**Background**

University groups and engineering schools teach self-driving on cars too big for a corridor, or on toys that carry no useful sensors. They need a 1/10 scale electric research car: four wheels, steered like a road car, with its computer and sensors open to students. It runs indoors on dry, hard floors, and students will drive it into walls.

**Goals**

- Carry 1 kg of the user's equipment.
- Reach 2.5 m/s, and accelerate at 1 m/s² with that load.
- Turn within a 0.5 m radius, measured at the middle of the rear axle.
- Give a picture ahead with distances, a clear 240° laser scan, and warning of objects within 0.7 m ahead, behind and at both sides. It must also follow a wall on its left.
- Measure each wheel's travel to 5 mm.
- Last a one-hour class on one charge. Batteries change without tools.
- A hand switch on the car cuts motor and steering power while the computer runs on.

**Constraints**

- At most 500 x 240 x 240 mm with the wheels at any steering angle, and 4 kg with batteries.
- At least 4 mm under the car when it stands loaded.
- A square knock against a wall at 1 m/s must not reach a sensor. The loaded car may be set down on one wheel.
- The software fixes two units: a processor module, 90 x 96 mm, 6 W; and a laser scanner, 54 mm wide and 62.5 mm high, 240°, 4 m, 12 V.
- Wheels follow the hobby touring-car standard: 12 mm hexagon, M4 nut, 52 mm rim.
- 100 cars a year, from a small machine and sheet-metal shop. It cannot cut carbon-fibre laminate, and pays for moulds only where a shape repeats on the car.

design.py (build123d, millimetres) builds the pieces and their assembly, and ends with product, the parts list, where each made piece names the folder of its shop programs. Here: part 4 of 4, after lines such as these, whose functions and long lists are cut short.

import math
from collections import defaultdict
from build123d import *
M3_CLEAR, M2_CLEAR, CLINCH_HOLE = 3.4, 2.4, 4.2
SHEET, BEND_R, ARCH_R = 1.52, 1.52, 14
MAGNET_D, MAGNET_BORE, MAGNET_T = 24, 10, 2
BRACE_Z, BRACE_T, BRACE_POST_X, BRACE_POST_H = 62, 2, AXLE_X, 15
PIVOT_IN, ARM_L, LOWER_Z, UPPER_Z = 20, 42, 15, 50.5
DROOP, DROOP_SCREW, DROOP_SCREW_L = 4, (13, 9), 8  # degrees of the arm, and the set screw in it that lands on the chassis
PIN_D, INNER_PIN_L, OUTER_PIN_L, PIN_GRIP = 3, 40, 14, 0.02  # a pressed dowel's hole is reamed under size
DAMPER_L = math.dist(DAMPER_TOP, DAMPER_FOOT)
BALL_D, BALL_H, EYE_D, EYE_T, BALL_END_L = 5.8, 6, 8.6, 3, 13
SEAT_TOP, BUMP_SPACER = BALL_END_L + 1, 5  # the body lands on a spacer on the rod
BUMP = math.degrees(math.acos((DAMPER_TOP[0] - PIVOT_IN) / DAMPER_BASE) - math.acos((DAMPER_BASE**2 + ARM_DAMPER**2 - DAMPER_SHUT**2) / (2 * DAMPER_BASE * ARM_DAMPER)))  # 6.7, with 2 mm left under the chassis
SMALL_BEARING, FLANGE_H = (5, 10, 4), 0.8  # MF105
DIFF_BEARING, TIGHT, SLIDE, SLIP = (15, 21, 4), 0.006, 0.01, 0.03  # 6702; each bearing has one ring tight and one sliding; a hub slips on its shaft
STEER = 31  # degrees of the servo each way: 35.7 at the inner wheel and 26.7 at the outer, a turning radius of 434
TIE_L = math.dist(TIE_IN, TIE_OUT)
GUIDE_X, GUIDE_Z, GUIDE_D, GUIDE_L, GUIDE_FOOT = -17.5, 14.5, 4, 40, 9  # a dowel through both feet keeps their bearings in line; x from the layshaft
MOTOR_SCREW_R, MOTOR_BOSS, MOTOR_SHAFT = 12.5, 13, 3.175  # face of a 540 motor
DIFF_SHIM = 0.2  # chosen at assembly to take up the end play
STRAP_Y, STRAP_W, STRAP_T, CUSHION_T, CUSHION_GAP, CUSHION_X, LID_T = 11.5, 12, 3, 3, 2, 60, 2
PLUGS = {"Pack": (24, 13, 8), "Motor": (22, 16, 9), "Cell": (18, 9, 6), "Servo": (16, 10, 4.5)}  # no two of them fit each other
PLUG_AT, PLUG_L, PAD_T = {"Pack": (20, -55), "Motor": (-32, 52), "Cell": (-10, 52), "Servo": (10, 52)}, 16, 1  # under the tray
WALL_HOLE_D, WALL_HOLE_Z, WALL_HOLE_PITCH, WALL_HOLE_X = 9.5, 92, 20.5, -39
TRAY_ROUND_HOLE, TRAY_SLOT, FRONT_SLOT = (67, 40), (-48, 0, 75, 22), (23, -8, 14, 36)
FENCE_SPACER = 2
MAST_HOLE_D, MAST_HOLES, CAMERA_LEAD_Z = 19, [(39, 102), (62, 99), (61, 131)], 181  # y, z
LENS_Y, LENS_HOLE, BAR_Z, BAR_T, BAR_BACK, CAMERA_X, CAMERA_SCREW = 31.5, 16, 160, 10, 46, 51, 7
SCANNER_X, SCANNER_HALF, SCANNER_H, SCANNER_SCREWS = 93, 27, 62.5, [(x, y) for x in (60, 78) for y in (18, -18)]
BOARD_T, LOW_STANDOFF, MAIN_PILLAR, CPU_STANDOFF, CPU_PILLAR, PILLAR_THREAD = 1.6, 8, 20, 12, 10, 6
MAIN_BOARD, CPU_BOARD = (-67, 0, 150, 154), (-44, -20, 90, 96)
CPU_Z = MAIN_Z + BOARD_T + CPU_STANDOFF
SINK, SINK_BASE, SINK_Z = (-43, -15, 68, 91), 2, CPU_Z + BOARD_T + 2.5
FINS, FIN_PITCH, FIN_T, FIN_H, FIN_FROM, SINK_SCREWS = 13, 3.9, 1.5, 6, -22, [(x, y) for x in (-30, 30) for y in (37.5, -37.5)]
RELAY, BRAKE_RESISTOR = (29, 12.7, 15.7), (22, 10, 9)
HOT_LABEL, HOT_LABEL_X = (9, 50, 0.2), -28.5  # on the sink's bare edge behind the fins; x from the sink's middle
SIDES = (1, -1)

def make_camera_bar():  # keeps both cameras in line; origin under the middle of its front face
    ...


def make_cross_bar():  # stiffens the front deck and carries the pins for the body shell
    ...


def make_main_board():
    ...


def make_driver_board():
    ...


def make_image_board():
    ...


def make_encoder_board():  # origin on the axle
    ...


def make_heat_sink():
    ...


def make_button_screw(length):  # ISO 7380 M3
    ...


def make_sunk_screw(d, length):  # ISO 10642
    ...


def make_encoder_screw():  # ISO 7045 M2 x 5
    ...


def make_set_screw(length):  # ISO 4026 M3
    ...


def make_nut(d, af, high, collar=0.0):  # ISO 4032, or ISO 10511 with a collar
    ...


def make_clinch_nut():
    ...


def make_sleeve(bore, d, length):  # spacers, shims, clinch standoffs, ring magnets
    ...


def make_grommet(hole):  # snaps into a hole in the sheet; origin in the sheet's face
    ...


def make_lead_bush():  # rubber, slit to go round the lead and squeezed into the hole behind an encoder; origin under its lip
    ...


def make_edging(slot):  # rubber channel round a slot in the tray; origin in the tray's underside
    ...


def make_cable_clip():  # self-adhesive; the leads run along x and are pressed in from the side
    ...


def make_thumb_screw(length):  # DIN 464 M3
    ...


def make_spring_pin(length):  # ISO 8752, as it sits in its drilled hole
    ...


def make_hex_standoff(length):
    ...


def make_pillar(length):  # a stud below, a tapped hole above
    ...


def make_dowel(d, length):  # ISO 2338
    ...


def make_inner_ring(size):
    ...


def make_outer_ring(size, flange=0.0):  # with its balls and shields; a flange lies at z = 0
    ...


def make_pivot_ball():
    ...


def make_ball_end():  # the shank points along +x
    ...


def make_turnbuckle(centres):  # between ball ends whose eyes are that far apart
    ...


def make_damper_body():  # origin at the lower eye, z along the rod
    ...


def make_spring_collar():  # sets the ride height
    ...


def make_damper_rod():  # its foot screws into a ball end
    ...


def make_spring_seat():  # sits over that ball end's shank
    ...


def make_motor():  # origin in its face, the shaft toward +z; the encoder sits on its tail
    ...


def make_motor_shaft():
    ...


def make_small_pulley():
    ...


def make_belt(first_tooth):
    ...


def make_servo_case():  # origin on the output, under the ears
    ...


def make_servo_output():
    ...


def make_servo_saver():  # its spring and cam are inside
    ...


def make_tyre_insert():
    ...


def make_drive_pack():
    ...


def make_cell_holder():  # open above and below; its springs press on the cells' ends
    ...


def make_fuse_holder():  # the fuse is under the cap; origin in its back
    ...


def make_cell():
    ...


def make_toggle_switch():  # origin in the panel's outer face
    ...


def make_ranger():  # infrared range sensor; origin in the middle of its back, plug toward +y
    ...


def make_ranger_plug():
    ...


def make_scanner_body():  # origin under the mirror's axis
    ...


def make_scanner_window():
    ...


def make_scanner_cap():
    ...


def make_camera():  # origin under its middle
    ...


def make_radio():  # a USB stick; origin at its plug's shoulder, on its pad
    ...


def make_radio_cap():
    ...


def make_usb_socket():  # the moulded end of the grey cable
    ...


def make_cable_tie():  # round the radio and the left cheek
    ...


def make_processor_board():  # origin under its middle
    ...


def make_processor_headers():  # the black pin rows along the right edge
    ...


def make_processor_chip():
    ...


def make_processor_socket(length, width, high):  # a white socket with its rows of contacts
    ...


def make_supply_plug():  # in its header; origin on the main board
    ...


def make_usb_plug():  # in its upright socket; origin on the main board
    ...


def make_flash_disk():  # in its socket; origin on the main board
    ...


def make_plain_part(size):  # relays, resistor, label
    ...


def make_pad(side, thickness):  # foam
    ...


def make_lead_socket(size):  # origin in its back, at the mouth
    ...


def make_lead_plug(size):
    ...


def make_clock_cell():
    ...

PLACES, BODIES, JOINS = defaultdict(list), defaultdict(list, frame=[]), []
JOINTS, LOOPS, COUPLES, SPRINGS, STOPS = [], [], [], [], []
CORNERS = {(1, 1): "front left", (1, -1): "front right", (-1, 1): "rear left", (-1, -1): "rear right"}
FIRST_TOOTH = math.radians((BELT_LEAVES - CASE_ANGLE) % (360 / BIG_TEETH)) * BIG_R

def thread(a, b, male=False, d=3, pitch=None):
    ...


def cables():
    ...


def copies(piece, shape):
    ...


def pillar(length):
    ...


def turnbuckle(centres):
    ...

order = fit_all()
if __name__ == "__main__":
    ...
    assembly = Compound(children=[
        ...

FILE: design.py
        *copies("Camera bar", make_camera_bar()),  # Camera bar
        *copies("Cross bar", make_cross_bar()),  # Cross bar
        *copies("Heat sink", make_heat_sink()),  # Heat sink
        *copies("Main board", make_main_board()),  # Main board
        *copies("Driver board", make_driver_board()),  # Driver board
        *copies("Image board", make_image_board()),  # Image board
        *copies("Encoder board", make_encoder_board()),  # Encoder board
        *copies("Button screw M3x6", make_button_screw(6)),  # Button screw M3x6
        *copies("Button screw M3x8", make_button_screw(8)),  # Button screw M3x8
        *copies("Button screw M3x10", make_button_screw(10)),  # Button screw M3x10
        *copies("Button screw M3x12", make_button_screw(12)),  # Button screw M3x12
        *copies("Button screw M3x16", make_button_screw(16)),  # Button screw M3x16
        *copies("Button screw M3x20", make_button_screw(20)),  # Button screw M3x20
        *copies("Sunk screw M3x8", make_sunk_screw(3, 8)),  # Sunk screw M3x8
        *copies("Sunk screw M3x10", make_sunk_screw(3, 10)),  # Sunk screw M3x10
        *copies("Sunk screw M3x20", make_sunk_screw(3, 20)),  # Sunk screw M3x20
        *copies("Sunk screw M2x8", make_sunk_screw(2, 8)),  # Sunk screw M2x8
        *copies("Pan screw M2x5", make_encoder_screw()),  # Pan screw M2x5
        *copies("Set screw M3x3", make_set_screw(3)),  # Set screw M3x3
        *copies("Set screw M3x8", make_set_screw(DROOP_SCREW_L)),  # Set screw M3x8
        *copies("Nut M3", make_nut(3, 5.5, 2.4)),  # Nut M3
        *copies("Lock nut M3", make_nut(3, 5.5, 2.4, 1.6)),  # Lock nut M3
        *copies("Wheel nut M4", make_nut(4, 7, 3.2, 1.8)),  # Wheel nut M4
        *copies("Clinch nut", make_clinch_nut()),  # Clinch nut
        *copies("Clinch standoff 8", make_sleeve(3, CLINCH_HOLE, LOW_STANDOFF)),  # Clinch standoff 8
        *copies("Spring pin 2x10", make_spring_pin(10)),  # Spring pin 2x10
        *copies("Outer pin 3x14", make_dowel(PIN_D, OUTER_PIN_L)),  # Outer pin 3x14
        *copies("Inner pin 3x40", make_dowel(PIN_D, INNER_PIN_L)),  # Inner pin 3x40
        *copies("Guide pin 4x40", make_dowel(GUIDE_D, GUIDE_L)),  # Guide pin 4x40
        *copies("Shell pin 5x32", make_dowel(5, 32)),  # Shell pin 5x32
        *copies("Standoff 12", make_hex_standoff(CPU_STANDOFF)),  # Standoff 12
        *copies("Standoff 15", make_hex_standoff(BRACE_POST_H)),  # Standoff 15
        *copies("Pillar 10", make_pillar(CPU_PILLAR)),  # Pillar 10
        *copies("Pillar 20", make_pillar(MAIN_PILLAR)),  # Pillar 20
        *copies("Spacer 2", make_sleeve(3.2, 6, FENCE_SPACER)),  # Spacer 2
        *copies("Spacer 5", make_sleeve(3.2, 6, 5)),  # Spacer 5
        *copies("Grommet 9.5", make_grommet(WALL_HOLE_D)),  # Grommet 9.5
        *copies("Grommet 19", make_grommet(MAST_HOLE_D)),  # Grommet 19

        *copies("Lead bush", make_lead_bush()),  # Lead bush
        *copies("Edging", make_edging(TRAY_SLOT)),  # Edging
        *copies("Short edging", make_edging(FRONT_SLOT)),  # Short edging
        *copies("Cable clip", make_cable_clip()),  # Cable clip
        *copies("Differential shim", make_sleeve(15.1, 16.8, DIFF_SHIM)),  # Differential shim
        *copies("Cushion", make_pad(STRAP_W, CUSHION_T)),  # Cushion
        *copies("Pack socket", make_lead_socket(PLUGS["Pack"])),  # Pack socket
        *copies("Pack plug", make_lead_plug(PLUGS["Pack"])),  # Pack plug
        *copies("Motor socket", make_lead_socket(PLUGS["Motor"])),  # Motor socket
        *copies("Motor plug", make_lead_plug(PLUGS["Motor"])),  # Motor plug
        *copies("Cell socket", make_lead_socket(PLUGS["Cell"])),  # Cell socket
        *copies("Cell plug", make_lead_plug(PLUGS["Cell"])),  # Cell plug
        *copies("Servo socket", make_lead_socket(PLUGS["Servo"])),  # Servo socket
        *copies("Servo plug", make_lead_plug(PLUGS["Servo"])),  # Servo plug
        *copies("Drive fuse", make_fuse_holder()),  # Drive fuse
        *copies("Cell fuse", make_fuse_holder()),  # Cell fuse
        *copies("Thumb screw M3x10", make_thumb_screw(10)),  # Thumb screw M3x10
        *copies("Shim", make_sleeve(5.05, 6.4, 0.3)),  # Shim
        *copies("Flanged bearing outer ring", make_outer_ring(SMALL_BEARING, FLANGE_H)),  # Flanged bearing outer ring
        *copies("Flanged bearing inner ring", make_inner_ring(SMALL_BEARING)),  # Flanged bearing inner ring
        *copies("Differential bearing outer ring", make_outer_ring(DIFF_BEARING)),  # Differential bearing outer ring
        *copies("Differential bearing inner ring", make_inner_ring(DIFF_BEARING)),  # Differential bearing inner ring
        *copies("Ring magnet", make_sleeve(MAGNET_BORE, MAGNET_D, MAGNET_T)),  # Ring magnet
        *copies("Ball end", make_ball_end()),  # Ball end
        *copies("Pivot ball", make_pivot_ball()),  # Pivot ball
        *copies("Short turnbuckle", make_turnbuckle(ARM_L)),  # Short turnbuckle
        *copies("Long turnbuckle", make_turnbuckle(TIE_L)),  # Long turnbuckle
        *copies("Damper body", make_damper_body()),  # Damper body
        *copies("Spring collar", make_spring_collar()),  # Spring collar
        *copies("Damper rod", make_damper_rod()),  # Damper rod
        *copies("Damper ball", make_pivot_ball()),  # Damper ball
        *copies("Spring seat", make_spring_seat()),  # Spring seat
        *copies("Bump spacer", make_sleeve(3.2, 6, BUMP_SPACER)),  # Bump spacer
        *copies("Motor", make_motor()),  # Motor
        *copies("Motor shaft", make_motor_shaft()),  # Motor shaft
        *copies("Small pulley", make_small_pulley()),  # Small pulley
        *copies("Belt", make_belt(FIRST_TOOTH)),  # Belt
        *copies("Servo", make_servo_case()),  # Servo
        *copies("Servo output", make_servo_output()),  # Servo output
        *copies("Servo saver", make_servo_saver()),  # Servo saver
        *copies("Tyre insert", make_tyre_insert()),  # Tyre insert
        *copies("Drive pack", make_drive_pack()),  # Drive pack
        *copies("Cell holder", make_cell_holder()),  # Cell holder
        *copies("AA cell", make_cell()),  # AA cell
        *copies("Switch", make_toggle_switch()),  # Switch
        *copies("Switch nut", make_nut(6, 8, 1.6)),  # Switch nut
        *copies("Supply plug", make_supply_plug()),  # Supply plug
        *copies("USB plug", make_usb_plug()),  # USB plug
        *copies("Flash disk", make_flash_disk()),  # Flash disk
        *copies("Range sensor", make_ranger()),  # Range sensor
        *copies("Range sensor plug", make_ranger_plug()),  # Range sensor plug
        *copies("Scanner body", make_scanner_body()),  # Scanner body
        *copies("Scanner window", make_scanner_window()),  # Scanner window
        *copies("Scanner cap", make_scanner_cap()),  # Scanner cap
        *copies("Camera", make_camera()),  # Camera
        *copies("Radio", make_radio()),  # Radio
        *copies("Radio cap", make_radio_cap()),  # Radio cap
        *copies("USB socket", make_usb_socket()),  # USB socket
        *copies("Cable tie", make_cable_tie()),  # Cable tie
        *copies("Processor board", make_processor_board()),  # Processor board
        *copies("Processor headers", make_processor_headers()),  # Processor headers
        *copies("Processor bus socket", make_processor_socket(76, 7, 9)),  # Processor bus socket
        *copies("Processor disk socket", make_processor_socket(66, 7, 9)),  # Processor disk socket
        *copies("Processor display socket", make_processor_socket(28, 5.5, 4)),  # Processor display socket
        *copies("Processor clock socket", make_processor_socket(7, 4, 5)),  # Processor clock socket
        *copies("Processor fan socket", make_processor_socket(7, 4, 2.4)),  # Processor fan socket
        *copies("Processor chip", make_processor_chip()),  # Processor chip
        *copies("Foam pad", make_pad(14, PAD_T)),  # Foam pad
        *copies("Clock cell", make_clock_cell()),  # Clock cell
        *copies("Relay", make_plain_part(RELAY)),  # Relay
        *copies("Brake resistor", make_plain_part(BRAKE_RESISTOR)),  # Brake resistor
        *copies("Hot label", make_plain_part(HOT_LABEL)),  # Hot label
    ])

    small_bearing, big_bearing = "flanged ball bearing MF105ZZ 5 x 10 x 4, radial play MC4", "ball bearing 6702ZZ 15 x 21 x 4"
    ball_end, damper = "rod end M3, nylon, with 5.8 mm pivot ball", "oil damper for 1/10 touring cars, 60 mm open, 12 mm stroke, M3 rod, with its top pivot ball"
    motor, servo = "brushed DC motor 540 with encoder, 7.2 V, 8500 rpm, 0.03 N m at 4.5 A", "steering servo 40 x 20 mm, metal gears, 5 V, 1 N m"
    range_sensor, scanner = "infrared range sensor GP2D12, 5 V 0.17 W, with plug", "laser scanner, 240 degrees, 4 m, 12 V 4.5 W"
    radio, computer = "USB radio adapter IEEE 802.11 b/g/n, 5 V", "processor module 90 x 96 mm, 500 MHz, 5 V 6 W"
    pack_plug, motor_plug = "two-pole hobby battery connector, keyed and latched, 15 A", "two-pole wire-to-wire connector, 7 mm pitch, keyed and latched, 20 A"
    cell_plug, servo_plug = "two-pole wire-to-wire connector, 4 mm pitch, keyed and latched, 5 A", "three-pole wire-to-wire connector, 2.5 mm pitch, keyed and latched, 3 A"
    product = {
        "name": "RoboCar 1/10 autonomous research car",
        "yearly": 100,
        "pieces": {
            "Chassis plate": {"folder": "chassis_plate", "material": "phenolic laminate", "finish": "black plastic"},
            "Upper brace": {"folder": "upper_brace", "material": "phenolic laminate", "finish": "black plastic"},
            "Damper tower": {"folder": "damper_tower", "material": "phenolic laminate", "finish": "black plastic"},
            "Battery strap": {"folder": "battery_strap", "material": "phenolic laminate", "finish": "black plastic"},
            "Cell cover": {"folder": "cell_cover", "material": "phenolic laminate", "finish": "black plastic"},
            "Cell latch": {"folder": "cell_latch", "material": "phenolic laminate", "finish": "black plastic"},
            "Bulkhead": {"folder": "bulkhead", "material": "aluminium 6061-T6", "finish": "aluminium"},
            "Pin block": {"folder": "pin_block", "material": "aluminium 6061-T6", "finish": "aluminium"},
            "Lower arm": {"folder": "lower_arm", "material": "acetal (POM)", "finish": "black plastic"},
            "Knuckle": {"folder": "knuckle", "material": "aluminium 6061-T6", "finish": "aluminium"},
            "Rear upright": {"folder": "rear_upright", "material": "aluminium 6061-T6", "finish": "aluminium"},
            "Hub carrier": {"folder": "hub_carrier", "material": "aluminium 6061-T6", "finish": "aluminium"},
            "Kingpin bush": {"folder": "kingpin_bush", "material": "brass C360", "finish": "brass"},
            "Bearing spacer": {"folder": "bearing_spacer", "material": "aluminium 6061-T6", "finish": "aluminium"},
            "Front axle": {"folder": "front_axle", "material": "steel C45", "finish": "blackened steel"},
            "Rear axle": {"folder": "rear_axle", "material": "case-hardening steel 16MnCr5", "finish": "blackened steel"},
            "Half shaft": {"folder": "half_shaft", "material": "steel C45", "finish": "blackened steel"},
            "Wheel hexagon": {"folder": "wheel_hexagon", "material": "aluminium 6061-T6", "finish": "aluminium"},
            "Wheel": {"folder": "wheel", "material": "ABS", "finish": "white plastic"},
            "Tyre": {"folder": "tyre", "material": "rubber NR", "finish": "black rubber"},
            "Spring": {"folder": "spring", "material": "spring steel", "finish": "#30308c paint"},
            "Frame post": {"folder": "frame_post", "material": "aluminium 6061-T6", "finish": "aluminium"},
            "Servo post": {"folder": "servo_post", "material": "aluminium 6061-T6", "finish": "aluminium"},
            "Bumper post": {"folder": "bumper_post", "material": "aluminium 6061-T6", "finish": "aluminium"},
            "Mast rod": {"folder": "mast_rod", "material": "aluminium 6061-T6", "finish": "aluminium"},
            "Differential case": {"folder": "differential_case", "material": "aluminium 6061-T6", "finish": "aluminium"},
            "Differential cover": {"folder": "differential_cover", "material": "aluminium 6061-T6", "finish": "aluminium"},
            "Sun gear": {"folder": "sun_gear", "material": "case-hardening steel 16MnCr5", "finish": "blackened steel"},
            "Planet gear": {"folder": "planet_gear", "material": "case-hardening steel 16MnCr5", "finish": "steel"},
            "Layshaft": {"folder": "layshaft", "material": "steel C45", "finish": "blackened steel"},
            "Spur gear": {"folder": "spur_gear", "material": "acetal (POM)", "finish": "white plastic"},
            "Pinion": {"folder": "pinion", "material": "steel C45", "finish": "blackened steel"},
            "Motor mount": {"folder": "motor_mount", "material": "aluminium 6061-T6", "finish": "aluminium"},
            "Layshaft support": {"folder": "layshaft_support", "material": "aluminium 6061-T6", "finish": "aluminium"},
            "Bellcrank": {"folder": "bellcrank", "material": "aluminium 6061-T6", "finish": "aluminium"},
            "Bellcrank post": {"folder": "bellcrank_post", "material": "stainless steel 303", "finish": "stainless steel"},
            "Battery block": {"folder": "battery_block", "material": "acetal (POM)", "finish": "black plastic"},
            "Cell block": {"folder": "cell_block", "material": "acetal (POM)", "finish": "black plastic"},
            "Bumper": {"folder": "bumper", "material": "foam", "finish": "#5c5a54 foam"},
            "Bumper mount": {"folder": "bumper_mount", "material": "acetal (POM)", "finish": "black plastic"},
            "Bumper plate": {"folder": "bumper_plate", "material": "aluminium 5052-H32", "finish": "aluminium"},
            "Front deck": {"folder": "front_deck", "material": "aluminium 5052-H32", "finish": "aluminium"},
            "Rear deck": {"folder": "rear_deck", "material": "aluminium 5052-H32", "finish": "aluminium"},
            "Front fence": {"folder": "front_fence", "material": "aluminium 5052-H32", "finish": "aluminium"},
            "Rear fence": {"folder": "rear_fence", "material": "aluminium 5052-H32", "finish": "aluminium"},
            "Tray": {"folder": "tray", "material": "aluminium 5052-H32", "finish": "aluminium"},
            "Left switch bracket": {"folder": "left_switch_bracket", "material": "aluminium 5052-H32", "finish": "aluminium"},
            "Right switch bracket": {"folder": "right_switch_bracket", "material": "aluminium 5052-H32", "finish": "aluminium"},
            "Mast plate": {"folder": "mast_plate", "material": "aluminium 5052-H32", "finish": "aluminium"},
            "Camera housing": {"folder": "camera_housing", "material": "aluminium 5052-H32", "finish": "aluminium"},
            "Camera cover": {"folder": "camera_cover", "material": "aluminium 5052-H32", "finish": "aluminium"},
            "Camera bar": {"folder": "camera_bar", "material": "aluminium 6061-T6", "finish": "aluminium"},
            "Cross bar": {"folder": "cross_bar", "material": "aluminium 6061-T6", "finish": "aluminium"},
            "Heat sink": {"folder": "heat_sink", "material": "aluminium 6063-T6", "finish": "aluminium"},
            "Main board": {"folder": "main_board", "material": "FR4", "finish": "#9c1c14 plastic"},
            "Driver board": {"folder": "driver_board", "material": "FR4", "finish": "green plastic"},
            "Image board": {"folder": "image_board", "material": "FR4", "finish": "green plastic"},
            "Encoder board": {"folder": "encoder_board", "material": "FR4", "finish": "green plastic"},
            "Button screw M3x6": {"bought": "ISO7380 M3x6", "finish": "stainless steel"},
            "Button screw M3x8": {"bought": "ISO7380 M3x8", "finish": "stainless steel"},
            "Button screw M3x10": {"bought": "ISO7380 M3x10", "finish": "stainless steel"},
            "Button screw M3x12": {"bought": "ISO7380 M3x12", "finish": "stainless steel"},
            "Button screw M3x16": {"bought": "ISO7380 M3x16", "finish": "stainless steel"},
            "Button screw M3x20": {"bought": "ISO7380 M3x20", "finish": "stainless steel"},
            "Sunk screw M3x8": {"bought": "ISO10642 M3x8"},
            "Sunk screw M3x10": {"bought": "ISO10642 M3x10"},
            "Sunk screw M3x20": {"bought": "ISO10642 M3x20"},
            "Sunk screw M2x8": {"bought": "ISO10642 M2x8"},
            "Pan screw M2x5": {"bought": "ISO7045 M2x5"},
            "Set screw M3x3": {"bought": "ISO4026 M3x3"},
            "Set screw M3x8": {"bought": "ISO4026 M3x8"},
            "Nut M3": {"bought": "ISO4032 M3"},
            "Lock nut M3": {"bought": "ISO10511 M3"},
            "Wheel nut M4": {"bought": "ISO10511 M4", "finish": "blackened steel"},
            "Clinch nut": {"bought": "CLINCH M3"},
            "Clinch standoff 8": {"bought": "STANDOFF M3x8"},
            "Spring pin 2x10": {"bought": "slotted spring pin ISO 8752 2 x 10, heavy duty, 2.82 kN", "material": "spring steel", "finish": "oiled spring steel", "grams": 0.15, "flexible": True},
            "Outer pin 3x14": {"bought": "ISO2338 3x14"},
            "Inner pin 3x40": {"bought": "ISO2338 3x40"},
            "Guide pin 4x40": {"bought": "ISO2338 4x40"},
            "Shell pin 5x32": {"bought": "ISO2338 5x32"},
            "Standoff 12": {"bought": "brass pillar M3, 12 long, hexagonal, tapped through", "material": "brass", "finish": "brass", "grams": 2.1, "threads": [thread((0, 0, 0), (0, 0, 6)), thread((0, 0, 12), (0, 0, 6))]},
            "Standoff 15": {"bought": "brass pillar M3, 15 long, hexagonal, tapped through", "material": "brass", "finish": "brass", "grams": 2.6, "threads": [thread((0, 0, 0), (0, 0, 7.5)), thread((0, 0, 15), (0, 0, 7.5))]},
            "Pillar 10": {"bought": "brass pillar M3, 10 long, hexagonal, male and female", "material": "brass", "finish": "brass", "grams": 2.2, "threads": pillar(CPU_PILLAR)},
            "Pillar 20": {"bought": "aluminium pillar M3, 20 long, hexagonal, male and female", "material": "aluminium", "finish": "aluminium", "grams": 1.4, "threads": pillar(MAIN_PILLAR)},
            "Spacer 2": {"bought": "aluminium round spacer M3 x 2, plain, outside 6", "material": "aluminium", "finish": "aluminium", "grams": 0.1},
            "Spacer 5": {"bought": "aluminium round spacer M3 x 5, plain, outside 6", "material": "aluminium", "finish": "aluminium", "grams": 0.3},
            "Grommet 9.5": {"bought": "rubber grommet for a 9.5 mm hole, 1.5 mm panel", "material": "rubber EPDM", "finish": "black rubber", "grams": 0.12, "flexible": True},
            "Grommet 19": {"bought": "rubber grommet for a 19 mm hole, 1.5 mm panel", "material": "rubber EPDM", "finish": "black rubber", "grams": 0.25, "flexible": True},
            "Lead bush": {"bought": "split push-in cable grommet for an 8 mm hole", "material": "rubber EPDM", "finish": "black rubber", "grams": 0.3},
            "Edging": {"bought": "grommet strip for 1.5 mm sheet, cut to length", "material": "rubber EPDM", "finish": "black rubber", "grams": 0.8, "flexible": True},
            "Short edging": {"bought": "grommet strip for 1.5 mm sheet, cut to a short length", "material": "rubber EPDM", "finish": "black rubber", "grams": 0.4, "flexible": True},
            "Cable clip": {"bought": "self-adhesive clip for flat cable, 12 x 3.6 inside", "material": "nylon", "finish": "black plastic", "grams": 0.4},
            "Differential shim": {"bought": "shim ring 15 x 16.8 x 0.2", "material": "steel", "finish": "steel", "grams": 0.07},
            "Cushion": {"bought": "self-adhesive foam pad 12 x 12 x 3", "material": "foam", "finish": "black foam", "grams": 0.06},
            "Pack socket": {"bought": pack_plug, "material": "nylon", "finish": "white plastic", "grams": 2.5},
            "Pack plug": {"bought": pack_plug, "material": "nylon", "finish": "white plastic", "grams": 2.5},
            "Motor socket": {"bought": motor_plug, "material": "nylon", "finish": "white plastic", "grams": 3},
            "Motor plug": {"bought": motor_plug, "material": "nylon", "finish": "white plastic", "grams": 3},
            "Cell socket": {"bought": cell_plug, "material": "nylon", "finish": "black plastic", "grams": 1},
            "Cell plug": {"bought": cell_plug, "material": "nylon", "finish": "black plastic", "grams": 1},
            "Servo socket": {"bought": servo_plug, "material": "nylon", "finish": "black plastic", "grams": 0.7},
            "Servo plug": {"bought": servo_plug, "material": "nylon", "finish": "black plastic", "grams": 0.7},
            "Drive fuse": {"bought": "in-line holder with mini blade fuse 15 A 32 V", "material": "pvc", "finish": "black plastic", "grams": 5},
            "Cell fuse": {"bought": "in-line holder with mini blade fuse 3 A 32 V", "material": "pvc", "finish": "black plastic", "grams": 5},
            "Thumb screw M3x10": {"bought": "knurled thumb screw M3 x 10, with collar, head 12 x 7.5", "material": "stainless steel 303", "finish": "stainless steel", "grams": 3.7, "threads": [thread((0, 0, 0), (0, 0, -10), True)]},
            "Shim": {"bought": "shim ring 5 x 6.4 x 0.3", "material": "steel", "finish": "steel", "grams": 0.03},
            "Flanged bearing outer ring": {"bought": small_bearing, "material": "bearing steel", "finish": "steel", "grams": 0.8},
            "Flanged bearing inner ring": {"bought": small_bearing, "material": "bearing steel", "finish": "steel", "grams": 0.4},
            "Differential bearing outer ring": {"bought": big_bearing, "material": "bearing steel", "finish": "steel", "grams": 2.2},
            "Differential bearing inner ring": {"bought": big_bearing, "material": "bearing steel", "finish": "steel", "grams": 1.2},
            "Ring magnet": {"bought": "multipole ring magnet 24 x 10 x 2, bonded ferrite, 24 poles", "material": "ferrite", "finish": "black plastic", "grams": 2.8},
            "Ball end": {"bought": ball_end, "material": "nylon", "finish": "black plastic", "grams": 0.3, "threads": [thread((BALL_END_L, 0, 0), (6, 0, 0))]},
            "Pivot ball": {"bought": ball_end, "material": "steel", "finish": "chrome", "grams": 0.5},
            "Short turnbuckle": {"bought": "turnbuckle rod M3 x 28", "material": "steel", "finish": "zinc steel", "grams": 1.6, "threads": turnbuckle(ARM_L)},
            "Long turnbuckle": {"bought": "turnbuckle rod M3 x 50", "material": "steel", "finish": "zinc steel", "grams": 2.8, "threads": turnbuckle(TIE_L)},
            "Damper body": {"bought": damper, "material": "aluminium", "finish": "#a01c20 paint", "grams": 6, "threads": [thread((0, 0, 35), (0, 0, DAMPER_L - 7), True, 11, 0.75)]},
            "Spring collar": {"bought": "spring collar M11 x 0.75 for oil dampers", "material": "aluminium", "finish": "#a01c20 paint", "grams": 0.8, "threads": [thread((0, 0, 0), (0, 0, 4), False, 11, 0.75)]},
            "Damper rod": {"bought": damper, "material": "steel", "finish": "steel", "grams": 2, "threads": [thread((0, 0, 7), (0, 0, BALL_END_L), True)]},
            "Damper ball": {"bought": damper, "material": "steel", "finish": "chrome", "grams": 0.5},
            "Spring seat": {"bought": "lower spring seat for oil dampers, 15 mm", "material": "nylon", "finish": "black plastic", "grams": 0.5},
            "Bump spacer": {"bought": "round spacer M3 x 5, bore 3.2, outside 6, nylon", "material": "nylon", "finish": "white plastic", "grams": 0.1},
            "Motor": {"bought": motor, "material": "steel", "finish": "zinc steel", "grams": 170, "threads": [thread((s * MOTOR_SCREW_R, 0, 0), (s * MOTOR_SCREW_R, 0, -4)) for s in SIDES]},
            "Motor shaft": {"bought": motor, "material": "steel", "finish": "steel", "grams": 2},
            "Small pulley": {"bought": "timing pulley HTD 3M, 16 teeth, 9 mm belt, bore 5", "material": "aluminium 6061", "finish": "aluminium", "grams": 6.6, "threads": [thread((6, 0, 3.5), (2.5, 0, 3.5))]},
            "Belt": {"bought": "timing belt round-tooth 3 mm, 9 wide, endless, 180 long, 60 teeth", "material": "rubber", "finish": "black rubber", "grams": 3.5, "flexible": True},
            "Servo": {"bought": servo, "material": "pa6, glass-filled", "finish": "black plastic", "grams": 53.8},
            "Servo output": {"bought": servo, "material": "brass", "finish": "brass", "grams": 1.2, "threads": [thread((0, 0, 15.4), (0, 0, 10.4))]},
            "Servo saver": {"bought": "sprung servo saver horn, 25 teeth, 20 mm", "material": "pa6, glass-filled", "finish": "black plastic", "grams": 4},
            "Tyre insert": {"bought": "foam tyre insert for 52 mm touring rims", "material": "foam", "finish": "grey foam", "grams": 1.5},
            "Drive pack": {"bought": "NiMH battery pack 7.2 V 3 Ah, six sub-C cells, with leads to its plug", "material": "cells in pvc sleeve", "finish": "#16181a plastic", "grams": 330},
            "Cell holder": {"bought": "battery holder 12 x AA, two layers back to back, with springs and leads, 14.4 V", "material": "abs", "finish": "black plastic", "grams": 32},
            "AA cell": {"bought": "CELL AA", "grams": 26},
            "Switch": {"bought": "miniature lever switch, 6 A 30 V, bushing M6 x 0.75", "material": "brass and phenolic", "finish": "chrome", "grams": 4, "threads": [thread((0, 0, -SHEET), (0, 0, 5), True, 6, 0.75)]},
            "Switch nut": {"bought": "panel nut M6 x 0.75, 8 across flats", "material": "brass", "finish": "chrome", "grams": 0.35, "threads": [thread((0, 0, 0), (0, 0, 1.6), False, 6, 0.75)]},
            "Supply plug": {"bought": "power plug with its angled board header, 4.2 mm pitch, 9 A", "material": "nylon", "finish": "#e6e8ea plastic", "grams": 6},
            "USB plug": {"bought": "USB A plug, moulded on its cable, with its upright board socket", "material": "pvc", "finish": "black plastic", "grams": 5},
            "Flash disk": {"bought": "flash disk module 4 GB, 5 V 0.3 W, with its board socket", "material": "abs", "finish": "#dcdcdc plastic", "grams": 7},
            "Range sensor": {"bought": range_sensor, "material": "abs", "finish": "#202226 plastic", "grams": 3.3},
            "Range sensor plug": {"bought": range_sensor, "material": "nylon", "finish": "white plastic", "grams": 0.3},
            "Scanner body": {"bought": scanner, "material": "pc", "finish": "#18181a plastic", "grams": 125, "threads": [thread((x - SCANNER_X, y, 0), (x - SCANNER_X, y, 6)) for x, y in SCANNER_SCREWS]},
            "Scanner window": {"bought": scanner, "material": "pc", "finish": "#2a2622 plastic", "grams": 25},
            "Scanner cap": {"bought": scanner, "material": "pc", "finish": "#2f4682 plastic", "grams": 35},
            "Camera": {"bought": "CCD camera 640 x 480, 30 frames/s, with M12 lens, 5 V 0.6 W", "material": "aluminium and glass", "finish": "black plastic", "grams": 22, "threads": [thread((0, s * CAMERA_SCREW, 0), (0, s * CAMERA_SCREW, 7)) for s in SIDES]},
            "Radio": {"bought": radio, "material": "abs", "finish": "white plastic", "grams": 9},
            "Radio cap": {"bought": radio, "material": "pc", "finish": "clear", "grams": 1},
            "USB socket": {"bought": "USB A socket, moulded on its cable", "material": "pvc", "finish": "#b9b8a6 plastic", "grams": 9},
            "Cable tie": {"bought": "cable tie 2.5 x 150", "material": "nylon", "finish": "white plastic", "grams": 0.4, "flexible": True},
            "Processor board": {"bought": computer, "material": "FR4", "finish": "#1f5236 paint", "grams": 75, "threads": [thread((SINK[0] + a - CPU_BOARD[0], SINK[1] + b - CPU_BOARD[1], SINK_Z - CPU_Z), (SINK[0] + a - CPU_BOARD[0], SINK[1] + b - CPU_BOARD[1], -2)) for a, b in SINK_SCREWS]},
            "Processor headers": {"bought": computer, "material": "pbt", "finish": "#202224 plastic", "grams": 4},
            "Processor bus socket": {"bought": computer, "material": "pbt", "finish": "#e8e6dc plastic", "grams": 8},
            "Processor disk socket": {"bought": computer, "material": "pbt", "finish": "#b8b08c plastic", "grams": 6},
            "Processor display socket": {"bought": computer, "material": "pbt", "finish": "#f0ead8 plastic", "grams": 1},
            "Processor clock socket": {"bought": computer, "material": "pbt", "finish": "#f0ead8 plastic", "grams": 0.2},
            "Processor fan socket": {"bought": computer, "material": "pbt", "finish": "#f0ead8 plastic", "grams": 0.1},
            "Processor chip": {"bought": computer, "material": "epoxy", "finish": "#33383c plastic", "grams": 0.1},
            "Foam pad": {"bought": "double-sided foam pad 14 x 14 x 1", "material": "foam", "finish": "black foam", "grams": 0.03},
            "Clock cell": {"bought": "clock cell CR2032 3 V in a sleeve, with leads", "material": "cell in pvc sleeve", "finish": "black plastic", "grams": 4},
            "Relay": {"bought": "board relay 16 A, one changeover contact, 6 V coil, 29 x 12.7 x 15.7", "material": "pbt", "finish": "black plastic", "grams": 13},
            "Brake resistor": {"bought": "wirewound resistor 1 ohm 5 W, ceramic case 22 x 10 x 9", "material": "ceramic", "finish": "white plastic", "grams": 5},
            "Hot label": {"bought": "self-adhesive hot-surface warning label 9 x 50", "material": "polyester", "finish": "#f2c018 plastic", "grams": 0.12},
        },
        "bodies": dict(BODIES),
        "joins": JOINS,
        "joints": JOINTS,
        "loops": LOOPS,
        "couples": COUPLES,
        "springs": SPRINGS,
        "stops": STOPS,
        "rolls": {"along": [1, 0, 0], "wheels": [[f"{corner} wheel", f"Tyre-{k + 1}"] for k, corner in enumerate(CORNERS.values())], "driven_by": "rear left wheel"},  # the differential drives both rear wheels
        "drives": [
            {"joint": "drive", "by": ["Motor-1", "Motor shaft-1"], "rated": 0.27, "peak": 0.68, "speed": 5100, "brake": False},
            {"joint": "steering", "by": ["Servo-1", "Servo output-1"], "rated": 0.35, "peak": 1.0, "speed": 350, "brake": False}],
        "tools": [{"on": "Tray-1", "at": [-20, 0, 140], "payload_kg": 1}],
        "carries": [{"on": ["Tray-1"], "newtons": 10}],
        # Drive rail: 7.2 V pack, through its plug and a 15 A blade fuse to the driver board. The right-hand switch precharges the bridge and pulls in two 16 A relays; opened, it cuts motor and servo and holds the bridge's four transistors off, and the second relay's changeover contact moves the motor's red lead from the bridge to a 1 ohm resistor on its black lead, which brakes the car.
        #   Motor: MOSFET bridge with its own dead time, red and black leads with a plug. A shunt and two comparators limit it to 10 A, falling to the rated 4.5 A within some seconds, whatever the program asks.
        #   Servo: 5 V 3 A step-down converter that runs to full duty, and so holds down to 5.4 V; three wires with a plug.
        # Control rail: twelve AA cells, 14.4 V 1.4 A, through a 3 A blade fuse on their holder, their plug, the left-hand switch and the tail plug to the main board, which makes 12 V 0.5 A (from 9 to 18 V), 5 V 3 A and 3.3 V 0.3 A.
        #   The controller reads both batteries and stops the car when one is low; the main board cuts the AA cells off at 11.7 V.
        #   Scanner: 12 V and serial line, round lead through the mast, with the only five-way plug. Eight range sensors: 5 V and an analogue input each, flat three-core leads.
        #   Four wheel encoders and the motor's: 5 V and a counter each, flat four-core leads. Driver board: six wires (a PWM line for each bridge leg, servo pulse, current, pack voltage, return).
        #   Processor module: 5 V and serial line, flat link. Radio: USB lead, with a TVS array at its socket. Image board: 5 V, and a USB 2.0 lead of its own to the processor module. Two cameras: 5 V and video from the image board, round leads.
        "cables": cables(),
        "order": order,
        "show": [{"move": {"drive": 540}, "seconds": 1.6}, {"move": {"steering": STEER}, "seconds": 0.6}, {"move": {"steering": -STEER}, "seconds": 1}, {"move": {"steering": 0}, "seconds": 0.5},
                 {"move": {f"{corner} arm": BUMP - 1 for corner in CORNERS.values()}, "seconds": 0.4}, {"move": {f"{corner} arm": 0 for corner in CORNERS.values()}, "seconds": 0.4}, {"move": {"drive": 0}, "seconds": 1.6}],
        "spec": {"size": [429, 195, 212], "grams": 3000, "volts": 14.4, "watts": 20, "loads": [{"joint": "drive", "newton_metres": 0.68}, {"joint": "steering", "newton_metres": 1.0}]},  # volts and watts are those of the control rail
    }
